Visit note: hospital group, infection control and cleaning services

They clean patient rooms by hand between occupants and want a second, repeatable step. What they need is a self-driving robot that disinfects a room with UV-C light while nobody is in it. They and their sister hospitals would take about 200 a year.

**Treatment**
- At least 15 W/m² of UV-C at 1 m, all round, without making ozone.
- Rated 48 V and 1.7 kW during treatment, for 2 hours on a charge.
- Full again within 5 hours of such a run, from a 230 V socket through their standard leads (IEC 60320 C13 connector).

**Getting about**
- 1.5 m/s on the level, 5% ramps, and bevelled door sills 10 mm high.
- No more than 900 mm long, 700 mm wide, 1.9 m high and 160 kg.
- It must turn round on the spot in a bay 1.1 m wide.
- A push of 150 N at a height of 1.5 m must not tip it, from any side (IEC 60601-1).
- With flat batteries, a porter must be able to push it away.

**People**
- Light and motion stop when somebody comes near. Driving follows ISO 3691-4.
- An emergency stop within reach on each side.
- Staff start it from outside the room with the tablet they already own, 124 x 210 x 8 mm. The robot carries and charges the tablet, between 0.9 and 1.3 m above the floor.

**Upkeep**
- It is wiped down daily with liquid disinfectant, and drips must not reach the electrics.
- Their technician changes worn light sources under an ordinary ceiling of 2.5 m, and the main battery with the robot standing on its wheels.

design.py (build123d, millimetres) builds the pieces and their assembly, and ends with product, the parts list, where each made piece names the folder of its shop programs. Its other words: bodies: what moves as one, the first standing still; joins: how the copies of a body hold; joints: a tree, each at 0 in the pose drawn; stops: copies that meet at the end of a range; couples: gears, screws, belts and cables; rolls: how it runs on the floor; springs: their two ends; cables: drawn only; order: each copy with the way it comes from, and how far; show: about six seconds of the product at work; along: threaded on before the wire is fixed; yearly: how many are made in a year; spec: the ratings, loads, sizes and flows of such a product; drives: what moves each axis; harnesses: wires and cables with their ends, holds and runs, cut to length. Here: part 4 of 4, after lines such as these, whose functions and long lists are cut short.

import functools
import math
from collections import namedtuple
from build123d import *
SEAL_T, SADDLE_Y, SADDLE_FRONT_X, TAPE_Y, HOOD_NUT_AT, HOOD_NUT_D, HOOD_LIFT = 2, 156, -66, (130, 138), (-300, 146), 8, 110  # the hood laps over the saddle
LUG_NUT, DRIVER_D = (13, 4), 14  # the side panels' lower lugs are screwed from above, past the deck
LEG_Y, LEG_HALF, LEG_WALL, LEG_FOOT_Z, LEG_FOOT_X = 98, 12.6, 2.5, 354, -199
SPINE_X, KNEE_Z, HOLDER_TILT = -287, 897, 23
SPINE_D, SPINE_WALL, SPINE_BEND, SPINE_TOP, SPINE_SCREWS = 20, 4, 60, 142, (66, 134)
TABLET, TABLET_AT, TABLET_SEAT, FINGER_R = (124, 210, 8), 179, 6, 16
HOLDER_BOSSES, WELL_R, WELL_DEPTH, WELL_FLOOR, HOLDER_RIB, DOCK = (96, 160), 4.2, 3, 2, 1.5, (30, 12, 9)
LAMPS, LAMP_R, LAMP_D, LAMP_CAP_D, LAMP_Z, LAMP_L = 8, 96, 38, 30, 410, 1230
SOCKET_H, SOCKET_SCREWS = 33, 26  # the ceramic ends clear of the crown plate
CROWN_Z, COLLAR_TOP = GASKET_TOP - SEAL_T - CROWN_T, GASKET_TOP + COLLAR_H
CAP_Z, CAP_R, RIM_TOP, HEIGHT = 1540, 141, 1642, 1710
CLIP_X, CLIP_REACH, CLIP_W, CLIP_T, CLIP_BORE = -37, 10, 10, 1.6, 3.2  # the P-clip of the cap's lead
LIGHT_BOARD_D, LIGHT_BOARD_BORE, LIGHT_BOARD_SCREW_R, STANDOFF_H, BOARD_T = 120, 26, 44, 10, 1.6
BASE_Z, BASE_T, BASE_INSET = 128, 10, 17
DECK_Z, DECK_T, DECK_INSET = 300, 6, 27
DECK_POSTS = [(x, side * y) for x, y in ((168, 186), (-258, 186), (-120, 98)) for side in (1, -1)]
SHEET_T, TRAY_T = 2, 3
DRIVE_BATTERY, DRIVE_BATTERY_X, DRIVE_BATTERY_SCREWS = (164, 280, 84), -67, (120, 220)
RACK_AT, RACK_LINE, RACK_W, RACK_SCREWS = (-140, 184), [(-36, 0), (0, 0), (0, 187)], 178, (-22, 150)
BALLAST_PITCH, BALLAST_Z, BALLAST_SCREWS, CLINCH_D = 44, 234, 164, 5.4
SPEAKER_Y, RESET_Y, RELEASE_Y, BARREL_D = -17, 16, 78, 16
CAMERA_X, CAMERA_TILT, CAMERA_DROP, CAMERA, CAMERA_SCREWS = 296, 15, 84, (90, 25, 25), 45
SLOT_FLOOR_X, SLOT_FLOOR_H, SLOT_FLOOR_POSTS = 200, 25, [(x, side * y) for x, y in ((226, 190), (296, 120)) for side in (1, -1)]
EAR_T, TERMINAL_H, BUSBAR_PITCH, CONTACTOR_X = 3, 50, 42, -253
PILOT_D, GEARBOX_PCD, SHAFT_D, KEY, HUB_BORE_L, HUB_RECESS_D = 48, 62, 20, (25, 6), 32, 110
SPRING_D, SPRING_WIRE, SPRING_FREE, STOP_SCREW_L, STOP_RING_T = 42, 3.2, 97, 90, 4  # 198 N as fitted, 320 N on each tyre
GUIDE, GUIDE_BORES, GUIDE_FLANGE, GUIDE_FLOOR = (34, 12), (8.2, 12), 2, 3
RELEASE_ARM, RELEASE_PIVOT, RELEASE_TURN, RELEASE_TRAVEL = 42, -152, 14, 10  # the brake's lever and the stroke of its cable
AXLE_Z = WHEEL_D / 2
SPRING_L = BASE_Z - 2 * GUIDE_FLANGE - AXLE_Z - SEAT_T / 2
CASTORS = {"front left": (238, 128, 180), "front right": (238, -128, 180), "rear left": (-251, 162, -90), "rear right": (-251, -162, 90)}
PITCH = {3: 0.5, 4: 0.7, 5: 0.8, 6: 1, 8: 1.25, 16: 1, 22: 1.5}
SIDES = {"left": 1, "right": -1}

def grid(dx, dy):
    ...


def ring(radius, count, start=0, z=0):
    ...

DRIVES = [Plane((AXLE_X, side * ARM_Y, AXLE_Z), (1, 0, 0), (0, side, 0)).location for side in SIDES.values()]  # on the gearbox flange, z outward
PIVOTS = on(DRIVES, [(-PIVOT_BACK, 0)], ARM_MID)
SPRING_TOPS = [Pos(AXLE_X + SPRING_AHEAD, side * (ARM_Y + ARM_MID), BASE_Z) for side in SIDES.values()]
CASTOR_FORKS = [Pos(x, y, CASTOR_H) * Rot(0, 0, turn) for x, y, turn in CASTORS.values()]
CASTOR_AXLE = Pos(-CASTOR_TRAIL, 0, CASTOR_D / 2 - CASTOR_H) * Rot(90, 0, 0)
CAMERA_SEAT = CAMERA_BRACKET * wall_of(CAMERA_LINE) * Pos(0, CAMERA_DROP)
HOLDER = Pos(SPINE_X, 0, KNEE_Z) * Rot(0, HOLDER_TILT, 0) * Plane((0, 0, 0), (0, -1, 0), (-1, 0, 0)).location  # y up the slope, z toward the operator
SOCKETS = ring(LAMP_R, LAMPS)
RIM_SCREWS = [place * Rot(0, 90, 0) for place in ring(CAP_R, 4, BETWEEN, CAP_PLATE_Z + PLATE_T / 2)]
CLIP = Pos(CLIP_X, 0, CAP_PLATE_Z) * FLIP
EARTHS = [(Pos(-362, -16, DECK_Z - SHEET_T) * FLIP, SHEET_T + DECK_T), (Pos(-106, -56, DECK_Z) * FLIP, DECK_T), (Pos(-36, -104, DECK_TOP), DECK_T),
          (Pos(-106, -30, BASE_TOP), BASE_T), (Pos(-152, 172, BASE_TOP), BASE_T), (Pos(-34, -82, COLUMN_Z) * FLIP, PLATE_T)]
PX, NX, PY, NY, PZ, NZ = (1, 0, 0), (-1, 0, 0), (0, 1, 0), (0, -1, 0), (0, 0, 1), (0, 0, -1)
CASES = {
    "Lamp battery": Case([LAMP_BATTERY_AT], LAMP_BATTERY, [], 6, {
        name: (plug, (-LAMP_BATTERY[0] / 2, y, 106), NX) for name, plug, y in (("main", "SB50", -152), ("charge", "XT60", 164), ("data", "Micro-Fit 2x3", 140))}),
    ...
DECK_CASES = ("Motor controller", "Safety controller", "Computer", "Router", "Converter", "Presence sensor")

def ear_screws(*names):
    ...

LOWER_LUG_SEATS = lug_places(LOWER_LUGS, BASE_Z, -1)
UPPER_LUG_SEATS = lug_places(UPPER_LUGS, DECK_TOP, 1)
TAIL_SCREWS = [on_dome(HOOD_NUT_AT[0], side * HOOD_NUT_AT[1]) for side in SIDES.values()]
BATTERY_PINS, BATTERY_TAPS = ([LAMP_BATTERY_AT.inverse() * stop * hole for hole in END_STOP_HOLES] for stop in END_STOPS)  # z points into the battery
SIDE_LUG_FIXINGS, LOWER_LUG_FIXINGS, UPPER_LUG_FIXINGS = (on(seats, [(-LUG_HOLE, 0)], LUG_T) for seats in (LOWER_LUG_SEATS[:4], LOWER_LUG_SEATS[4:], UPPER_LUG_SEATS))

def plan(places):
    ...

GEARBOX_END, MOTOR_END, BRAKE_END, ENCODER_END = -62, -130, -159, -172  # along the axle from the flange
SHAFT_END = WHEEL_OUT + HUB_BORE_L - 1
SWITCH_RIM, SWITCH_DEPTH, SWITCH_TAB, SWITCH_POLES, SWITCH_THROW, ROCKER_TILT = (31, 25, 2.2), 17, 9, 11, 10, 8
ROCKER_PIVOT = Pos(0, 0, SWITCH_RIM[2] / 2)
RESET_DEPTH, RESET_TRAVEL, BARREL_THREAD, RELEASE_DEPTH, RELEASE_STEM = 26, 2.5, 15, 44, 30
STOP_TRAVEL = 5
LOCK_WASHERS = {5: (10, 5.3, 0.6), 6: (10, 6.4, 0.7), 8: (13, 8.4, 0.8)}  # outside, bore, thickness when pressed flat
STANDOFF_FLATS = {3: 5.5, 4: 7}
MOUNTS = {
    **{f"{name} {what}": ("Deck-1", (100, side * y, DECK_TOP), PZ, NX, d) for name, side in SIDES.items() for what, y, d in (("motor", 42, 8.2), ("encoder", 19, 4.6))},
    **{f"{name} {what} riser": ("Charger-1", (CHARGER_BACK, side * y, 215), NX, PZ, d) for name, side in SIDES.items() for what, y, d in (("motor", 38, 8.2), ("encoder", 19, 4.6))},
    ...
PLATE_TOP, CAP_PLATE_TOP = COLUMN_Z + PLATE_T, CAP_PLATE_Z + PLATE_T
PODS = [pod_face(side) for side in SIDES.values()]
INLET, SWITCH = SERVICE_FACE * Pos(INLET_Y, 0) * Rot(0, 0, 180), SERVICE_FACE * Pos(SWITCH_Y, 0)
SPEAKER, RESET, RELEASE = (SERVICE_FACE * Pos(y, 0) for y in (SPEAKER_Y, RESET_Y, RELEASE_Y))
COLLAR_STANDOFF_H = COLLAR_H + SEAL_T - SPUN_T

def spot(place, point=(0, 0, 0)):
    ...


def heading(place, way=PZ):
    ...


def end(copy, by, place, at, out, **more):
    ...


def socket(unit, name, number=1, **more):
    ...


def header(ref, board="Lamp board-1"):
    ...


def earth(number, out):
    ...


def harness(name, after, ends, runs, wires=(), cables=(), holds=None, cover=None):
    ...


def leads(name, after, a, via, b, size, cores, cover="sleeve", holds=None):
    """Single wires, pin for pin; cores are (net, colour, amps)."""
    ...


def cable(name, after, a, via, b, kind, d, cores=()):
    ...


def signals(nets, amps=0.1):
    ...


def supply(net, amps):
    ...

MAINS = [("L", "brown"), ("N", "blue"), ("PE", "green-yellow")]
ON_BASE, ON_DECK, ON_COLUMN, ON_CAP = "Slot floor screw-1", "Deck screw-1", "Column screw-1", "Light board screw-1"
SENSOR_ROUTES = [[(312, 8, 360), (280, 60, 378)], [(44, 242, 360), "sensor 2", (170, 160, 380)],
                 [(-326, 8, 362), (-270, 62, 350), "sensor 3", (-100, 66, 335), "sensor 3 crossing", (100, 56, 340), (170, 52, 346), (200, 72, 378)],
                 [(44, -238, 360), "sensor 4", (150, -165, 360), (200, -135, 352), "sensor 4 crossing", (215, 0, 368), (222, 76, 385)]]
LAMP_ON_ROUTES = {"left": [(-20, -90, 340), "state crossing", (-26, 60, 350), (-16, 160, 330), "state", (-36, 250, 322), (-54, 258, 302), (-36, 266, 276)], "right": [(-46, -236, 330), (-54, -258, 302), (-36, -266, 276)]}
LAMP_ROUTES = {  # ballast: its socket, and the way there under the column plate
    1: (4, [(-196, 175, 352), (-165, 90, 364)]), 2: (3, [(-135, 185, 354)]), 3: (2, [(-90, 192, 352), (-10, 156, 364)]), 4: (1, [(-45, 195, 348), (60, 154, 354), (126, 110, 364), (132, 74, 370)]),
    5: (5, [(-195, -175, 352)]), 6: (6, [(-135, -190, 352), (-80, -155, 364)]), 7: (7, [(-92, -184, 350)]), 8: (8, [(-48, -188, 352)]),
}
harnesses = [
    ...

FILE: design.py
    leads("Charger state", ON_DECK, socket("Charger", "state"), [(234, 134, 270), (250, 105, 274), (250, 42, 295), (268, 48, 328), (290, 82, 334)], socket("Safety controller", "charger"), "AWG24", signals("TEST MAINS_ON")),
    leads("Charger standby", ON_DECK, socket("Charger", "standby"), [(234, -130, 270), (250, -105, 274), (250, -42, 295), (236, -56, 318), "standby 1", (93, -70, 314), (10, -84, 312), "standby 2", (-125, -66, 346)],
          header("J10"), "AWG24", supply("+24V_STANDBY", 0.5)),
    leads("Safety link", ON_DECK, header("J2"), [(-165, 30, 345), (-120, 112, 320), "safety 1", "safety 2"], socket("Safety controller", "board"), "AWG22",
          [(net, colour, {"+24V_SAFE": 0.8, "+24V_OUT": 1.2, "GND": 1.6}.get(net, 0.2)) for net, colour, _ in signals("+24V_SAFE GND SAFE1 SAFE2 TEST OPENED REARM BRAKED +24V_OUT")]),
    leads("Torque off", ON_DECK, socket("Motor controller", "sto"), [(20, 98, 326), (80, 117, 326)], socket("Safety controller", "sto"), "AWG24", signals("STO1 GND STO2 SPEED_L SPEED_R RUN")),
    leads("Controller link", ON_DECK, header("J4"), [(-112, -26, 342)], socket("Motor controller", "board"), "AWG22", signals("+24V_MOTORS GND CANH CANL"), "twisted"),
    leads("Computer CAN", ON_DECK, socket("Motor controller", "can"), [(-2, -100, 328)], socket("Computer", "can"), "AWG26", signals("WAKE GND CANH CANL"), "twisted"),
    leads("Converter feed", ON_DECK, header("J3"), [(-146, 35, 352), (-135, 80, 332), (-60, 116, 328), "converter", (-30, 190, 320)], socket("Converter", "in"), "AWG20", supply("+24V_CONVERTER", 1.8)),
    leads("Computer feed", ON_DECK, socket("Converter", "computer"), ["12 V 1", (38, 50, 346), (38, -50, 346), "12 V 2"], socket("Computer", "power"), "AWG20", supply("+12V", 3)),
    leads("Router feed", ON_DECK, socket("Computer", "router"), [(122, -165, 342), (134, -128, 338)], socket("Router", "power"), "AWG22", supply("+12V", 0.5)),
    *[harness(f"{name.title()} ballast supply", ON_DECK, {"b0": socket("Inverter", name), **{f"b{k}": socket("Ballast", "mains", first + k) for k in range(1, 5)}},
              [["b0", (-205, side * 140, 336), (-232, side * 205, 334), "b1"], *[[f"b{k}", (RACK_AT[0] + (k - 2) * BALLAST_PITCH, side * 236, 338), f"b{k + 1}"] for k in range(1, 4)]],
              [[net, f"b{k}.{pin}", f"b{k + 1}.{pin}", f"AWG20 600 V {colour}", 0.85 * (4 - k)] for k in range(4) for pin, (net, colour) in enumerate(MAINS, 1)], cover="sleeve")
      for (name, side), first in zip(SIDES.items(), (0, 4))],
    *[leads(f"Lamp {lamp}", ON_COLUMN, socket("Ballast", "lamp", ballast), [*via, f"lamp {lamp}"], end(f"Lamp socket-{lamp}", "lead", SOCKETS[lamp - 1], (0, 0, PLATE_TOP), NZ), "AWG20 PTFE 600 V",
            signals("NEAR1 NEAR2 FAR1 FAR2", 2.1), "grey braid") for ballast, (lamp, via) in LAMP_ROUTES.items()],
    *[harness(f"{name.title()} lamps on", ON_DECK, {"computer": socket("Computer", name), **{f"b{k}": socket("Ballast", "state", first + k) for k in range(1, 5)}},
              [["computer", *via, "fork4", "fork3", "fork2", "b1"], *[[f"fork{k}", f"b{k}"] for k in (2, 3, 4)]],
              [[f"{name.upper()}_LIT{k}", f"b{k}.1" if k else "computer.1", f"b{k + 1}.2" if k < 4 else "computer.2", "AWG24 white", 0.01] for k in range(5)], cover="twisted",
              holds={f"fork{k}": {"at": (RACK_AT[0] + (k - 2) * BALLAST_PITCH, SIDES[name] * 268, 262), "along": NX} for k in (2, 3, 4)})
      for (name, via), first in zip(LAMP_ON_ROUTES.items(), (0, 4))],
    *[cable(f"Presence sensor {k}", ON_DECK, socket("Presence sensor", "io", k), via, socket("Safety controller", f"sensor {k}"), "5x0.14 cable", 4.2, signals("+24V_SAFE GND OSSD1 OSSD2 FIELD"))
      for k, via in enumerate(SENSOR_ROUTES, 1)],
    # The stop buttons' leads are long enough to be unplugged with the hood lifted
    *[leads(f"{name.title()} stop", ON_COLUMN, end(f"Stop button contacts-{k}", "Micro-Fit 2x2", pod, (0, 0, -43), NZ), via, socket("Safety controller", name), "AWG22", signals("TEST1 STOP1 TEST2 STOP2"))
      for k, name, pod, via in ((1, "left", PODS[0], [(-72, 190, 388), (-55, 158, 392), (-10, 172, 392), (8, 210, 372), "left stop", (150, 160, 378)]),
                                (2, "right", PODS[1], [(-72, -190, 388), (-55, -158, 392), (-15, -176, 392), (10, -190, 372), "right stop", (160, -90, 366), (182, 0, 372), (178, 75, 380)]))],
    leads("Tablet", "Holder screw-1", header("J7"), [(-272, -56, 346), (-298, -42, 305), "tablet", (SPINE_X, -LEG_Y, 303), (SPINE_X, -LEG_Y, 600), (SPINE_X, -LEG_Y, KNEE_Z - 10),
                                                    spot(HOLDER, (LEG_Y, SPINE_TOP, 0)), spot(HOLDER, (85, 166, -12)), spot(HOLDER, (30, 178, -24))],
          end("Tablet dock-1", "JST XH 2", HOLDER, (0, TABLET_AT, TABLET_SEAT - DOCK[2]), NZ), "AWG22", supply("+24V_TABLET", 0.5)),
    leads("Cap", ON_CAP, header("J6"), [(-110, -44, 348), "cap", (0, 0, 400), (0, 0, 1000), (-10, -10, CAP_Z), (-32, -28, 1595), "clip", (-20, 24, 1610), (0, 0, 1645), (14, 0, 1682)], header("J1", "Light board-1"),
          "AWG22 PTFE", signals("+24V_CAP GND LIGHT"), "braid", {"clip": {"by": "Lead clip-1", "at": spot(CLIP, (0, 0, CLIP_T + CLIP_BORE / 2)), "along": PY}}),
]


# ---- The product

def copies(name, which):
    return [f"{name}-{k}" for k in (range(1, which + 1) if isinstance(which, int) else which)]


def put(name, which=1, way=PZ, travel=40):
    return {"put": [name] if name[0] == "@" else copies(name, which), "from": way, "travel": travel}


def each(name, places, way=PZ, travel=30, first=1):
    return [put(name, [k], heading(place, way), travel) for k, place in enumerate(places, first)]


def group(name, steps, way, travel):
    return [{"group": name, "steps": steps}, put("@" + name, way=way, travel=travel)]


def mounts_on(*hosts):
    return [put("Tie mount", [k], face, 10) for k, (host, _, face, _, _) in enumerate(MOUNTS.values(), 1) if host in hosts]


def earth_steps(*numbers):
    return [step for k in numbers for step in ({"put": [earth(k, PX)["on"]], "from": heading(EARTHS[k - 1][0], NZ), "travel": 30},
                                               *[put(name, [k], heading(EARTHS[k - 1][0]), 18) for name in ("Earth lock washer", "Earth stud nut", "Earth nut")])]


def gearmotor(k):
    return [f"{name}-{k}" for name in ("Gearbox", "Shaft seal", "Motor stator", "Brake", "Encoder")] + [f"{name}-{n}" for name in ("Output bearing", "Rotor bearing") for n in (2 * k - 1, 2 * k)]


def drive_steps(k, side):
    out, inward = (0, side, 0), (0, -side, 0)
    wheel = group(f"wheel {k}", [put("Wheel hub", [k]), {"put": [f"Tyre-{k}"], "in_place": "poured"}], out, 50)  # the tyre is injected round the knurled hub
    return group(f"drive {k}", [
        put("Swing arm", [k]), put("Pivot bush", [2 * k - 1], out), put("Pivot bush", [2 * k], inward),
        {"put": gearmotor(k) + [f"{name}-{k}" for name in ("Output shaft", "Motor rotor", "Brake disc", "Brake lever")], "from": inward, "travel": 90},
        *[put(name, range(4 * k - 3, 4 * k + 1), out) for name in ("Gearbox washer", "Gearbox screw")], put("Key", [k], PX, 10), *wheel,
        *[put(name, [k], out) for name in ("Hub washer", "Hub lock washer", "Hub screw")], *[put(name, [k]) for name in ("Spring seat", "Wheel spring", "Spring guide")],
    ], NZ, 120) + [put("Pivot pin", [k], out, 70), put("Pin clip", [k], NX, 25)]


PANEL_LUGS = {"Front panel": ([], range(5, 9)), "Rear panel": (range(9, 13), range(9, 13)), "Left panel": ([1, 3], [1, 3]), "Right panel": ([2, 4], [2, 4]), "Skirt": (range(5, 9), [])}
TONGUE_SLIDE = (30, 17)


def side_panel_steps(name, side):
    """It is put on from the side with its lugs and pushed forward, so that its lower tongue goes behind the skirt."""
    lower, upper = PANEL_LUGS[f"{name.title()} panel"]
    lugs = [put(lug, [k], heading(seats[k - 1], NX)) for lug, which, seats in (("Lower lug", lower, LOWER_LUG_SEATS), ("Upper lug", upper, UPPER_LUG_SEATS)) for k in which]
    return [{"group": f"{name} panel", "steps": [put(f"{name.title()} panel"), put(f"{name.title()} cup", 1, (0, -side, 0)), *lugs, put("Side lug nut", lower, NZ, 20)]},
            {"put": [f"@{name} panel"], "path": [(-TONGUE_SLIDE[0], side * TONGUE_SLIDE[1], 0), (0, side * 320, 0)]},
            put("Side lug screw", lower, PZ, 220), put("Upper lug washer", upper), put("Upper lug screw", upper)]


order = [
    put("Base plate"), put("Pivot lug", 4, NZ), put("Base grommet"), put("Lead grommet"), *earth_steps(4, 5), put("Deck post", len(DECK_POSTS)), put("Post screw", len(DECK_POSTS), NZ, 25),
    *group("drive battery", [put("Drive battery"), put("Battery tray", 2, NZ, 100), put("Drive battery screw", 4, NZ)], NZ, 130), put("Tray screw", 8, NZ, 15),
    *drive_steps(1, 1), *drive_steps(2, -1), put("Stop ring", [3], NY, 30), put("Stop ring", [4], PY, 30), put("Stop ring", 2, NZ), put("Stop washer", 2, NZ), put("Stop screw", 2, NZ, 110),
    put("Lower lug", range(5, len(LOWER_LUG_SEATS) + 1), NZ), *[put(f"Lower lug {part}", len(LOWER_LUG_FIXINGS), NZ) for part in ("washer", "screw")],
    put("Castor pad", 4, NZ), *[{"put": [f"Castor {part}-{k}" for part in ("plate", "fork", "wheel")], "from": NZ, "travel": 100} for k in range(1, 5)], put("Castor washer", 16, NZ, 130), put("Castor screw", 16, NZ, 130),
    put("Fan", 2, NZ), put("Fan filter", 2, NZ), put("Fan screw", 8, NZ, 45),
    put("Camera bracket", 1, NZ), put("Camera bracket screw", 2, NZ, 15), *each("Depth camera", [CAMERA_SEAT]), put("Camera screw", 2, heading(CAMERA_SEAT, NZ), 12),
    *[step for k, way in enumerate((NY, PY)) for step in group(f"rack {k + 1}", [put("Ballast rack", [k + 1]), put("Rack nut", range(8 * k + 1, 8 * k + 9), way, 10)], PZ, 40)],
    put("Rack screw", 4), put("Ballast", 4, PY), put("Ballast screw", 8, PY), put("Ballast", range(5, 9), NY), put("Ballast screw", range(9, 17), NY),
    put("Inverter", 1, PZ, 200), put("Charger", 1, PZ, 200), put("Fuse holder"), put("Contactor", 2), put("Base unit screw", 14), put("Busbar", 2), put("Terminal washer", 6), put("Terminal nut", 6),
    *mounts_on("Base plate-1", "Ballast rack-1"), *mounts_on("Charger-1"), put("Battery rail", 2), put("Rail screw", 4), put("Rail edging", 2), put("Battery stop"), put("Battery stop screw", 2),
    put("Wheel guard", 2), put("Rear guard"), put("Guard screw", 6), put("Guard edging"),
    put("Scanner shim", 2), put("Scanner", 2), put("Scanner screw", 8), put("Slot floor standoff", 4), put("Slot floor", 1, PZ, 140), put("Slot floor screw", 4),
    *group("deck", [
        put("Deck"), put("Grommet", 3), put("Column post", 7), put("Column post screw", 7, NZ), put("Stop ring", [5, 6, 7]),
        put("Service panel", 1, NZ), put("Hanger screw", 2, NZ), *earth_steps(1, 2, 3),
        put("Mains inlet", 1, NX, 50), put("Inlet screw", 2, NX), put("Inlet nut", 2, PX), {"put": ["Main switch-1", "Switch rocker-1"], "from": NX, "travel": 40}, put("Speaker", 1, PX),
        {"put": ["Reset body-1", "Reset button-1"], "from": NX, "travel": 40}, put("Reset nut", 1, PX), {"put": ["Release body-1", "Release knob-1"], "from": NX, "travel": 50}, put("Release nut", 1, PX, 50),
        *[put(name, len(CASES[name].places)) for name in DECK_CASES], put("Deck unit screw", len(ear_screws(*DECK_CASES))), put("Board standoff", 6), put("Lamp board"), put("Board screw", 6),
        *mounts_on("Deck-1", *[f"{name}-1" for name in DECK_CASES])], PZ, 130), put("Deck screw", len(DECK_POSTS)),
    *group("column", [put("Column plate"), *earth_steps(6), put("Reflector"), put("Reflector washer", 4, NZ), put("Reflector screw", 4, NZ),
                      put("Lamp socket", LAMPS), put("Socket screw", 2 * LAMPS, NZ), put("Hood standoff", 4), *mounts_on("Column plate-1")], PZ, 60),
    put("Column screw", 4), *group("crown", [put("Crown plate"), put("Crown nut", 2, NZ, 10)], PZ, 1150),
    *[step for k in (1, 2) for step in group(f"leg {k}", [put("Spine foot", [k]), put("Spine", [k]), put("Spine web", [k], NX), put("Right leg half", [k], NY), put("Left leg half", [k], PY)], PZ, 60)], put("Foot screw", 8),
    *group("saddle", [put("Saddle"), *each("Well nut", TAIL_SCREWS), put("Left hood seal"), put("Right hood seal")], PZ, 1250), {"put": ["Left leg seal-1", "Right leg seal-1"], "in_place": "poured"},
    put("Crown gasket", 1, PZ, 1150), put("Collar standoff", 4), put("Collar", 1, PZ, 1150), put("Collar screw", 4),
    *group("cradle", [put("Holder cradle"), *each("Tablet dock", [HOLDER], NZ)], heading(HOLDER, PY), 92), put("Holder screw", 4, heading(HOLDER)),
    *each("Holder back", [HOLDER], NZ, 26), put("Holder back screw", 4, heading(HOLDER)),
    put("Cap stud", 4), put("Cap rim"), put("Rim edging", LAMPS), put("Cap post", 4), put("Shield gasket", 1, PZ, 110), put("Cap shield", 1, PZ, 110),
    *group("cap plate", [put("Cap plate"), put("Lead clip", 1, NZ), put("Clip screw", 1, NZ)], PZ, 40), put("Cap plate screw", 4), put("Light standoff", 4), put("Light board"), put("Light board screw", 4),
    *[put(name, range(5, len(UPPER_LUG_SEATS) + 1), PZ, 20) for name in ("Upper lug", "Upper lug washer", "Upper lug screw")],
    put("Front panel", 1, PX, 340), put("Rear panel", 1, NX, 340), *group("skirt", [put("Skirt"), put("Skirt ledge", 1, NX, 130)], PX, 340), *side_panel_steps("left", 1),
    put("Lamp battery", 1, NY, 580), put("Battery stop", [2], NY), put("Battery stop screw", [3, 4]), put("Lamp battery screw", 2, NY), *side_panel_steps("right", -1),
    {"group": "hood", "steps": [put("Hood"), *[{"put": [f"Stop button body-{k}", f"Stop button head-{k}"], "from": heading(pod), "travel": 30} for k, pod in enumerate(PODS, 1)],
                                *each("Stop button nut", PODS, NZ, 15), *each("Stop button contacts", PODS, NZ, 15)]},
    {"put": ["@hood"], "path": [(0, 0, HOOD_LIFT), (520, 0, 0)]}, put("Hood screw", 2), *each("Tail screw", TAIL_SCREWS),
    put("Lamp", LAMPS, PZ, 1260), put("Lamp pad", LAMPS), put("Keeper spacer", 4), put("Lamp keeper", 4), put("Keeper screw", 4),
    *group("dome", [put("Dome"), put("Dome seal", 1, PZ, 80)], PZ, 40), *each("Rim sleeve", RIM_SCREWS), *each("Rim screw", RIM_SCREWS), *each("Tablet", [HOLDER]),
]

WHITE, BLACK, STEEL, ALUMINIUM = "#e6e4e8 paint", "black paint", "mild steel S235", "aluminium 6061-T6"
MADE = {
    ("ABS V0", WHITE): ["Hood", "Saddle", "Left panel", "Right panel", "Front panel", "Rear panel", "Skirt", "Skirt ledge", "Left leg half", "Right leg half"],
    ("ABS", WHITE): ["Left cup", "Right cup", "Holder cradle"], ("PC", "#5e5356 paint"): ["Holder back"], ("ABS", "black plastic"): ["Lower lug", "Upper lug", "Slot floor"],
    (STEEL, BLACK): ["Base plate", "Deck", "Pivot lug", "Battery tray", "Ballast rack", "Service panel", "Battery stop", "Camera bracket", "Wheel guard", "Rear guard", "Spine", "Spine web", "Spine foot"],
    (STEEL, "zinc steel"): ["Hub washer", "Battery rail"], ("free-cutting steel 11SMnPb30", "blackened steel"): ["Deck post", "Column post", "Spring guide", "Spring seat"], ("stainless steel 303", "stainless steel"): ["Pivot pin"],
    (ALUMINIUM, "aluminium"): ["Swing arm", "Column plate", "Crown plate", "Cap plate", "Cap post", "Cap shield", "Scanner shim", "Castor pad"], (ALUMINIUM, "#3a3032 paint"): ["Wheel hub"],
    ("aluminium 6063-T6", "#7d7477 anodised"): ["Reflector"],
    ("aluminium 1050-H14", WHITE): ["Collar", "Cap rim"], ("PC", "#35c46a plastic"): ["Dome"],
    ("spring steel", "blackened steel"): ["Wheel spring"], ("rubber NBR", "black rubber"): ["Stop ring"], ("TPU", "#3a3032 plastic"): ["Tyre"], ("copper", "tin"): ["Busbar"],
    ("PTFE", "white plastic"): ["Lamp pad"], ("silicone", "#e6e4e8 plastic"): ["Crown gasket", "Shield gasket"], ("stainless steel 304", "stainless steel"): ["Lamp keeper"], ("FR4", "green plastic"): ["Lamp board", "Light board"],
}
STANDARD = {  # machine screws without a lock washer or lock nut have a nylon locking patch
    "ISO4762 M3x16": ["Socket screw"], "ISO4762 M5x14": ["Scanner screw"], "ISO4762 M6x12": ["Foot screw"], "ISO4762 M6x20": ["Gearbox screw"], "ISO4762 M6x25": ["Reflector screw"],
    "ISO4762 M4x40": ["Fan screw"], "ISO4762 M8x25": ["Column screw"], "ISO7380 M3x6": ["Camera screw", "Board screw", "Light board screw"], "ISO7380 M3x8": ["Slot floor screw", "Clip screw"],
    "ISO7380 M3x12": ["Keeper screw", "Rim screw"], "ISO7380 M4x6": ["Collar screw", "Holder screw"],
    "ISO7380 M4x8": ["Camera bracket screw", "Ballast screw", "Hanger screw", "Deck unit screw"], "ISO7380 M4x12": ["Hood screw"], "ISO7380 M4x16": ["Tail screw"],
    "ISO7380 M5x10": ["Rack screw", "Rail screw", "Guard screw", "Base unit screw", "Upper lug screw"], "ISO7380 M5x12": ["Lower lug screw"], "ISO7380 M5x20": ["Earth stud", "Side lug screw"], "ISO7380 M5x25": ["Long earth stud"],
    "ISO7380 M6x12": ["Tray screw", "Drive battery screw", "Lamp battery screw", "Battery stop screw"], "ISO7380 M6x25": ["Cap plate screw"], "ISO7380 M8x25": ["Castor screw"],
    "ISO7380 M8x20": ["Hub screw", "Post screw", "Deck screw", "Column post screw"], "ISO10642 M3x10": ["Inlet screw"], "ISO7089 M5": ["Lower lug washer", "Upper lug washer"], "ISO7089 M10": ["Stop washer"],
    "ISO10511 M3": ["Inlet nut"], "ISO4032 M5": ["Earth stud nut", "Earth nut"], "ISO4032 M6": ["Terminal nut"], "CLINCH M4": ["Rack nut", "Crown nut"], "DIN6799 9": ["Pin clip"], "ROD M6x35": ["Cap stud"],
    "TAPPING 2.9x13": ["Holder back screw"],
}
SHOW_SCREWS = ("Hood screw", "Tail screw", "Collar screw", "Rim screw", "Holder screw")


def threads(d, points, z0, z1, male=False):
    return [{"male": male, "d": d, "pitch": PITCH[d], "from": [x, y, z0], "to": [x, y, z1]} for x, y in points]


def unit(name, material, finish, grams, tapped=()):
    return {"bought": name, "material": material, "finish": finish, "grams": grams, **({"threads": tapped} if tapped else {})}


def standoff(d, height):
    return unit(f"male-female hexagon standoff M{d} x {height:g} + {2 * d}, {STANDOFF_FLATS[d]} across flats, brass", "brass", "brass", round(0.023 * d * d * height, 1),
                threads(d, CENTRE, -1.5 * PITCH[d], -2 * d, True) + threads(d, CENTRE, height, height - min(height - 1.5, 2 * d)))


def lock_washer(d):
    outside, bore, thickness = LOCK_WASHERS[d]
    return unit(f"serrated lock washer {bore} x {outside} x {thickness}", "steel", "zinc steel", round(0.006 * (outside ** 2 - bore ** 2) * thickness, 1))


CENTRE = [(0, 0)]
GEARMOTOR = "brushless motor 24 V 250 W 3000 rpm, two-stage planetary gearbox 15:1, 1 N m spring brake with hand release, 1024-line encoder"
CASTOR = "swivel castor, top plate 90 x 66, 80 x 32 polyurethane, offset 25, height 116, 120 kg"
STOP = "emergency stop button 22 mm, 54 mm red head, yellow bezel, twist release, 2 NC, with socket"
ROCKER = "rectangular rocker switch 31 x 25, cut-out 28.5 x 22, 2-pole, 16 A"
PUSH_BUTTON = "panel push button 16 mm, momentary, flush, 3 A, with leads"
PULL_CONTROL = "twist-lock pull control for two Bowden cables, M16, with position switch"
UNITS = {
    "Gearbox": unit(GEARMOTOR, "steel", "blackened steel", 1050, threads(6, plan(ring(GEARBOX_PCD / 2, 4, 45)), 0, -12)),
    "Output shaft": unit(GEARMOTOR, "steel", "steel", 690, threads(8, CENTRE, SHAFT_END, SHAFT_END - 19)),
    "Output bearing": unit(GEARMOTOR, "steel", "steel", 69), "Rotor bearing": unit(GEARMOTOR, "steel", "steel", 12), "Shaft seal": unit(GEARMOTOR, "rubber NBR", "black rubber", 12),
    "Motor stator": unit(GEARMOTOR, "steel", BLACK, 1100), "Motor rotor": unit(GEARMOTOR, "steel", "steel", 360),
    "Brake": unit(GEARMOTOR, "steel", "zinc steel", 370), "Brake lever": unit(GEARMOTOR, "steel", "zinc steel", 26), "Brake disc": unit(GEARMOTOR, "steel", "steel", 30), "Encoder": unit(GEARMOTOR, "PA6", "black plastic", 35),
    "Key": unit("parallel key DIN 6885 A 6 x 6 x 25", "steel", "steel", 7),
    "Pivot bush": unit("polymer flanged bush 12 x 14 x 12", "acetal (POM)", "dark grey plastic", 1),
    "Stop screw": unit(f"shoulder screw ISO 7379 10 x {STOP_SCREW_L}, M8", "steel", "blackened steel", 70, threads(8, CENTRE, 0, -13, True)),
    "Castor plate": unit(CASTOR, "zinc steel", "zinc steel", 210), "Castor fork": unit(CASTOR, "zinc steel", "zinc steel", 285), "Castor wheel": unit(CASTOR, "rubber", "#3a3032 plastic", 130),
    "Drive battery": unit("lithium battery 24 V 45 Ah with protection board, thermistor, CAN gauge, isolator on an enable loop, outputs fused at 30 A and 7.5 A and charge port fused at 10 A", "aluminium", BLACK, 8000,
                          threads(6, grid(*DRIVE_BATTERY_SCREWS), 0, 12)),
    "Lamp battery": unit("lithium battery 48 V 75 Ah with protection board, thermistor, isolated CAN gauge with terminator, isolator on an enable loop and charge port fused at 25 A", "steel", BLACK, 29000,
                         [{"male": False, "d": 6, "pitch": PITCH[6], "from": spot(tap), "to": spot(tap, (0, 0, 12))} for tap in BATTERY_TAPS]),
    "Inverter": unit("sine inverter 48 V to 230 V, 2000 W, with fan, inrush limiter, heat, overload and residual-current cut-outs and two outlets fused at 5 A", "aluminium", "#24406e paint", 4200),
    "Charger": unit("battery charger 230 V 6 A, outputs 48 V 19 A, 24 V 8 A and 24 V 1 A standby, with mains fuse and mains contact", "aluminium", BLACK, 3200),
    "Ballast": unit("electronic ballast 230 V for one 180 W amalgam lamp, with potential-free lamp-on contact", "aluminium", "aluminium", 700),
    "Fuse holder": unit("stud fuse holder with 50 A 58 V fuse", "PA6", "black plastic", 90, threads(6, grid(0, 22), TERMINAL_H, TERMINAL_H + 11, True)),
    "Contactor": unit("sealed DC contactor 100 A, coil 24 V 4 W, with mirror contact", "PA6", "black plastic", 190, threads(6, grid(0, 22), TERMINAL_H, TERMINAL_H + 11, True)),
    "Scanner": unit("safety laser scanner 275 degrees, 24 V 4 W", "aluminium", BLACK, 670),
    "Depth camera": unit("stereo depth camera, USB-C, 5 V 2 W", "aluminium", "dark grey paint", 75, threads(3, grid(CAMERA_SCREWS, 0), 0, 6)),
    "Motor controller": unit("two-channel brushless motor controller 24 V, 2 x 30 A, CAN, safe torque off, run input", "aluminium", BLACK, 450),
    "Safety controller": unit("programmable safety controller 24 V 5 W, with Ethernet, two two-pole 2 A safe outputs and sensor supplies limited to 0.5 A each", "PC", "yellow plastic", 300),
    "Computer": unit("fanless computer 12 V 25 W with CAN and two digital inputs", "aluminium", "dark grey paint", 700),
    "Router": unit("Wi-Fi router with four Ethernet ports, 12 V 5 W", "aluminium", "grey paint", 290),
    "Converter": unit("DC converter 24 V to 12 V, 60 W", "aluminium", "aluminium", 260),
    "Fan": unit("fan 80 x 25, 24 V 4.5 W, 110 m3/h, with finger guard", "PBT", "black plastic", 85),
    "Fan filter": unit("filter guard 80 x 80 with washable mat", "PBT", "black plastic", 22),
    "Side lug nut": unit("square slot nut M5, 13 x 13 x 4", "steel", "zinc steel", 4.7, threads(5, CENTRE, 0, LUG_NUT[1])),
    "Lead clip": unit("stainless P-clip 3 mm, silicone-lined", "stainless steel", "stainless steel", 2),
    "Dome seal": unit("self-adhesive silicone T profile 3 x 5, cut to length", "silicone", "#e6e4e8 plastic", 8),
    "Rim edging": unit("silicone edging grommet for 1.5 mm sheet, cut to length", "silicone", "#e6e4e8 plastic", 1),
    "Guard edging": unit("rubber edge trim for 2 mm sheet, cut to length", "rubber EPDM", "black rubber", 10),
    "Rail edging": unit("self-adhesive rubber angle 17 x 3 x 1, cut to length", "rubber EPDM", "black rubber", 6),
    "Mains inlet": unit("IEC filter inlet C14, 10 A, with fuse, screwed, potted, with leads", "PA6", "black plastic", 55),
    "Reset body": unit(PUSH_BUTTON, "stainless steel", "stainless steel", 14, threads(BARREL_D, CENTRE, 0, -BARREL_THREAD, True)), "Reset button": unit(PUSH_BUTTON, "stainless steel", "stainless steel", 2.3),
    "Release body": unit(PULL_CONTROL, "steel", "zinc steel", 50, threads(BARREL_D, CENTRE, 0, -BARREL_THREAD, True)), "Release knob": unit(PULL_CONTROL, "PA6", "black plastic", 20),
    **{name: unit(whole, "steel", "zinc steel", 2.4, threads(BARREL_D, CENTRE, -SHEET_T, -SHEET_T - 3)) for name, whole in (("Reset nut", PUSH_BUTTON), ("Release nut", PULL_CONTROL))},
    "Main switch": unit(ROCKER, "PA6", "black plastic", 11), "Switch rocker": unit(ROCKER, "PA6", "black plastic", 3),
    "Speaker": unit("speaker 40 mm, 8 ohm 1 W, with adhesive gasket", "steel", "black plastic", 25),
    "Stop button body": unit(STOP, "PA6", "yellow plastic", 22, threads(22, CENTRE, -13, -0.5, True)), "Stop button head": unit(STOP, "PA6", "#c1121c plastic", 24),
    "Stop button nut": unit(STOP, "PA6", "grey plastic", 4, threads(22, CENTRE, 0, 6)), "Stop button contacts": unit(STOP, "PA6", "grey plastic", 28),
    "Lamp": unit("UV-C amalgam lamp 254 nm 180 W, ozone-free quartz 38 x 1230, G10q", "glass", "#16c4be plastic", 380),
    "Lamp socket": unit("ceramic lamp socket G10q with PTFE leads", "ceramic", "white plastic", 70, threads(3, grid(0, SOCKET_SCREWS), 0, 9)),
    "Presence sensor": unit("self-monitoring radar presence sensor 24 GHz, 140 degrees, near and far field to 5 m, two OSSD outputs, 24 V 1.5 W, with cable", "PC", "black plastic", 35),
    "Well nut": unit("rubber well nut M4", "rubber EPDM", "black rubber", 1.5, threads(4, CENTRE, -8, -13)),
    **{f"{side} leg seal": unit("polyurethane sealant", "rubber", "#e6e4e8 plastic", 2.4) for side in ("Left", "Right")},
    **{f"{side} hood seal": unit("self-adhesive EPDM foam tape 8 x 3, cut to length", "foam", "grey rubber", 1) for side in ("Left", "Right")},
    "Tablet": unit("8 inch tablet with docking contacts", "glass", "black plastic", 360), "Tablet dock": unit("magnetic docking contact, 10 N, with 24 V to 5 V 10 W converter", "PC", "black plastic", 12),
    **{name: lock_washer(d) for name, d in {"Earth lock washer": 5, "Gearbox washer": 6, "Reflector washer": 6, "Terminal washer": 6, "Hub lock washer": 8, "Castor washer": 8}.items()},

    **{name: unit(f"rubber edging grommet for {plate} mm plate, cut to length", "rubber EPDM", "black rubber", plate) for name, plate in (("Grommet", DECK_T), ("Base grommet", BASE_T), ("Lead grommet", BASE_T))},
    **{name: unit(f"aluminium round spacer M3 x {length}, plain, outside 6", "aluminium", "aluminium", length / 20) for name, length in (("Keeper spacer", 3), ("Rim sleeve", 6))},
    "Tie mount": unit("self-adhesive cable tie mount 13 x 13", "PA6", "white plastic", 0.5),
    "Board standoff": standoff(3, STANDOFF_H), "Light standoff": standoff(3, STANDOFF_H),
    "Slot floor standoff": standoff(3, SLOT_FLOOR_H), "Hood standoff": standoff(4, CROWN_Z - PLATE_TOP), "Collar standoff": standoff(4, COLLAR_STANDOFF_H),
}

RATIO, BUMP, DROOP, TOP_SPEED = 15, -1.91, 5.57, 1500  # gearbox; degrees of the swing arm, 7 mm up and 20 down; mm a second
bodies = {"chassis": ["Base plate-1"], "tablet": ["Tablet-1"], "rocker": ["Switch rocker-1"], "reset": ["Reset button-1"], "brake release": ["Release knob-1"]}
joints, couples, stops, springs, drives, cables = [], [], [], [], [], []
for k, (name, drive, pivot, top, pod) in enumerate(zip(SIDES, DRIVES, PIVOTS, SPRING_TOPS, PODS), 1):
    arm, wheel, rotor, lever, button = (f"{name} {part}" for part in ("suspension", "wheel", "rotor", "brake lever", "stop button"))
    bodies[arm] = [f"Swing arm-{k}", f"Spring seat-{k}", *gearmotor(k), *copies("Pivot bush", [2 * k - 1, 2 * k]), *[f"Gearbox {part}-{n}" for part in ("washer", "screw") for n in range(4 * k - 3, 4 * k + 1)]]
    bodies[wheel] = [f"{part}-{k}" for part in ("Output shaft", "Key", "Wheel hub", "Tyre", "Hub washer", "Hub lock washer", "Hub screw")]
    bodies[rotor], bodies[lever], bodies[button] = [f"Motor rotor-{k}", f"Brake disc-{k}"], [f"Brake lever-{k}"], [f"Stop button head-{k}"]
    joints += [{"name": arm, "type": "hinge", "on": "chassis", "moves": arm, "at": spot(pivot), "axis": PY, "range": [BUMP, DROOP]},
               {"name": wheel, "type": "hinge", "on": arm, "moves": wheel, "at": spot(drive), "axis": PY},
               {"name": rotor, "type": "hinge", "on": arm, "moves": rotor, "at": spot(drive, (0, 0, -96)), "axis": PY},
               {"name": lever, "type": "hinge", "on": arm, "moves": lever, "at": spot(drive, (0, 0, RELEASE_PIVOT)), "axis": heading(drive, PY), "range": [0, RELEASE_TURN]},
               {"name": button, "type": "slide", "on": "chassis", "moves": button, "at": spot(pod), "axis": heading(pod, NZ), "range": [0, STOP_TRAVEL]}]  # it latches, and a twist frees it
    couples.append({"follows": rotor, "drive": wheel, "ratio": RATIO, "between": [f"Motor rotor-{k}", f"Output shaft-{k}"], "unit": True})
    couples.append({"follows": lever, "drive": "brake release", "ratio": RELEASE_TURN / RELEASE_TRAVEL, "cable": True})
    side, over = SIDES[name], BASE_Z - 3.5
    # Each sheath crosses the battery's lid and turns back to its brake in a wide loop, which follows the swing arm
    sheath = [["chassis", spot(RELEASE, (3 * side, 0, -RELEASE_DEPTH)), PX], ["chassis", (-278, RELEASE_Y + 3 * side, 205), (0.2, 0, -1)], ["chassis", (-254, 76 + 3 * side, 133), (0.6, 0, -0.8)],
              ["chassis", (-205, 72 + 3 * side, 114), PX], ["chassis", (-152, 62 + 3 * side, over), (1, -0.3, 0)], ["chassis", (-82, 116 * side, over), (0.2, side, 0)],
              ["chassis", (-24, 178 * side, over), PX], ["chassis", (26, 136 * side, 116), (0.2, -side, -0.3)], [arm, spot(drive, (-RELEASE_ARM, 0, MOTOR_END)), heading(drive, NZ)]]
    wire = [["brake release", spot(RELEASE, (3 * side, 0, -RELEASE_STEM)), PX], *sheath, [lever, spot(drive, (-RELEASE_ARM, 0, RELEASE_PIVOT)), heading(drive, NZ)]]
    cables += [{"d": 5, "finish": "black plastic", "through": sheath}, {"d": 1.5, "finish": "steel", "through": wire}]
    stops += [{"joint": arm, "at": DROOP, "between": [f"Swing arm-{k}", f"Stop ring-{k}"]}, {"joint": arm, "at": BUMP, "between": [f"Swing arm-{k}", f"Stop ring-{k + 2}"]}]
    springs.append({"copy": f"Wheel spring-{k}", "from": [arm, spot(top, (0, 0, -GUIDE_FLANGE - SPRING_L))], "to": ["chassis", spot(top, (0, 0, -GUIDE_FLANGE))]})
    drives.append({"joint": wheel, "by": [f"Motor stator-{k}", f"Motor rotor-{k}"], "rated": 11, "peak": 15, "speed": round(math.degrees(TOP_SPEED / AXLE_Z)), "brake": True})
for k, (name, fork) in enumerate(zip(CASTORS, CASTOR_FORKS), 1):
    swivel, wheel = f"{name} swivel", f"{name} castor"
    bodies[swivel], bodies[wheel] = [f"Castor fork-{k}"], [f"Castor wheel-{k}"]
    joints += [{"name": swivel, "type": "hinge", "on": "chassis", "moves": swivel, "at": spot(fork), "axis": PZ},
               {"name": wheel, "type": "hinge", "on": swivel, "moves": wheel, "at": spot(fork * CASTOR_AXLE), "axis": heading(fork * CASTOR_AXLE)}]
joints.append({"name": "main switch", "type": "hinge", "on": "chassis", "moves": "rocker", "at": spot(SWITCH * ROCKER_PIVOT), "axis": heading(SWITCH, PY), "range": [0, 2 * ROCKER_TILT]})
joints.append({"name": "reset", "type": "slide", "on": "chassis", "moves": "reset", "at": spot(RESET), "axis": PX, "range": [0, RESET_TRAVEL]})
# Pulled, the knob frees both brakes without power; a twist locks it there
joints.append({"name": "brake release", "type": "slide", "on": "chassis", "moves": "brake release", "at": spot(RELEASE), "axis": NX, "range": [0, RELEASE_TRAVEL], "holds_by": ["Release knob-1", "Release body-1"]})
# The tablet lies in its recess, drawn in by the dock's magnet, and is lifted right out
joints.append({"name": "tablet", "type": "slide", "on": "chassis", "moves": "tablet", "at": spot(HOLDER, (0, TABLET_AT, TABLET_SEAT)), "axis": heading(HOLDER), "range": [0, 120], "loose": True})


def castors_at(turn):
    """All castors swivelled to trail: 0 for driving forward, 180 for backing."""
    return {f"{name} swivel": math.copysign(turn, drawn) - drawn for name, (_, _, drawn) in CASTORS.items()}


product = {
    "name": "UV-C disinfection robot",
    "yearly": 200,
    "pieces": {**{name: {"folder": name.lower().replace(" ", "_"), "material": material, "finish": finish} for (material, finish), names in MADE.items() for name in names},
               **{name: {"bought": size, **({"finish": WHITE} if name in SHOW_SCREWS else {})} for size, names in STANDARD.items() for name in names}, **UNITS},
    "bodies": bodies,
    "joins": [
        *[[lug, "Base plate-1", "weld"] for lug in copies("Pivot lug", 4)],  # MIG fillets
        *[[f"{a}-{k}", f"{b}-{k}", "weld"] for k in (1, 2) for a, b in (("Spine", "Spine foot"), ("Spine web", "Spine foot"), ("Spine web", "Spine"))],  # TIG fillets, stitched along the web
        *[[f"Pivot bush-{k}", f"Swing arm-{(k + 1) // 2}", "press"] for k in range(1, 5)],
        *[[f"Tyre-{k}", f"Wheel hub-{k}", "overmould"] for k in (1, 2)],
        *[[f"Stop ring-{k}", f"Stop screw-{k}", "press"] for k in (1, 2)],  # the rubber is stretched over the shoulder
        *[[f"Stop ring-{k}", "Base plate-1", "glue"] for k in (3, 4)],
        *[[f"Stop ring-{k}", f"Column post-{k}", "glue"] for k in (5, 6, 7)],
        *[[f"Lamp-{k}", f"Lamp socket-{k}", "press"] for k in range(1, LAMPS + 1)],  # plugged in: spring contacts grip the pins
        *[[f"Rack nut-{k + 1}", f"Ballast rack-{k // 8 + 1}", "press"] for k in range(16)],
        *[[f"{half} leg half-{k}", f"{other}-{k}", "glue"] for k in (1, 2) for half, other in (("Left", "Right leg half"), ("Left", "Spine"), ("Right", "Spine"))],
        *[[lug, f"{panel}-1", "glue"] for panel, (lower, upper) in PANEL_LUGS.items() for lug in copies("Lower lug", lower) + copies("Upper lug", upper)],
        *[[f"{side} cup-1", f"{side} panel-1", "glue"] for side in ("Left", "Right")],
        *[[f"Tie mount-{k}", host, "glue"] for k, (host, *_) in enumerate(MOUNTS.values(), 1)],
        *[[nut, "Crown plate-1", "press"] for nut in copies("Crown nut", 2)],
        *[[f"{side} leg seal-1", other, "glue"] for k, side in enumerate(("Left", "Right"), 1) for other in ("Saddle-1", f"Left leg half-{k}", f"Right leg half-{k}")],
        *[[f"{side} hood seal-1", "Saddle-1", "glue"] for side in ("Left", "Right")],
        *[[f"Side lug nut-{k}", f"Lower lug-{k}", "glue"] for k in range(1, 5)],
        *[[f"Rail edging-{k}", f"Battery rail-{k}", "glue"] for k in (1, 2)], ["Guard edging-1", "Rear guard-1", "glue"],
        ["Skirt ledge-1", "Skirt-1", "glue"], ["Dome seal-1", "Dome-1", "glue"],
        ["Speaker-1", "Service panel-1", "glue"], ["Main switch-1", "Service panel-1", "snap"], ["Tablet dock-1", "Holder cradle-1", "glue"],
    ],
    "joints": joints, "couples": couples, "stops": stops, "springs": springs, "drives": drives, "cables": cables,
    "rolls": {"along": PX, "wheels": [["left wheel", "Tyre-1"], ["right wheel", "Tyre-2"], *[[f"{name} castor", f"Castor wheel-{k}"] for k, name in enumerate(CASTORS, 1)]]},
    "harnesses": harnesses,
    "order": order,  # the nuts of the studs go on with the wires' rings
    "show": [{"move": {"main switch": 2 * ROCKER_TILT}, "seconds": 0.3}, {"move": {"roll": -250, **castors_at(180)}, "seconds": 1.2},
             {"light": True, "seconds": 0.4}, {"move": {"roll": -130, **castors_at(0)}, "seconds": 0.9},
             {"move": {"roll": 150, "left suspension": BUMP, "right suspension": BUMP}, "seconds": 1.1, "steady": True},
             {"move": {"roll": 450, "left suspension": 0, "right suspension": 0}, "seconds": 1.2, "steady": True},
             {"move": {"right stop button": STOP_TRAVEL}, "seconds": 0.4}, {"light": False, "seconds": 0.3}, {"move": {"tablet": 80, "brake release": RELEASE_TRAVEL}, "seconds": 0.7}],
    "spec": {"size": [None, None, HEIGHT], "grams": 140000, "volts": 48, "watts": 1700, "run_hours": 2},
}
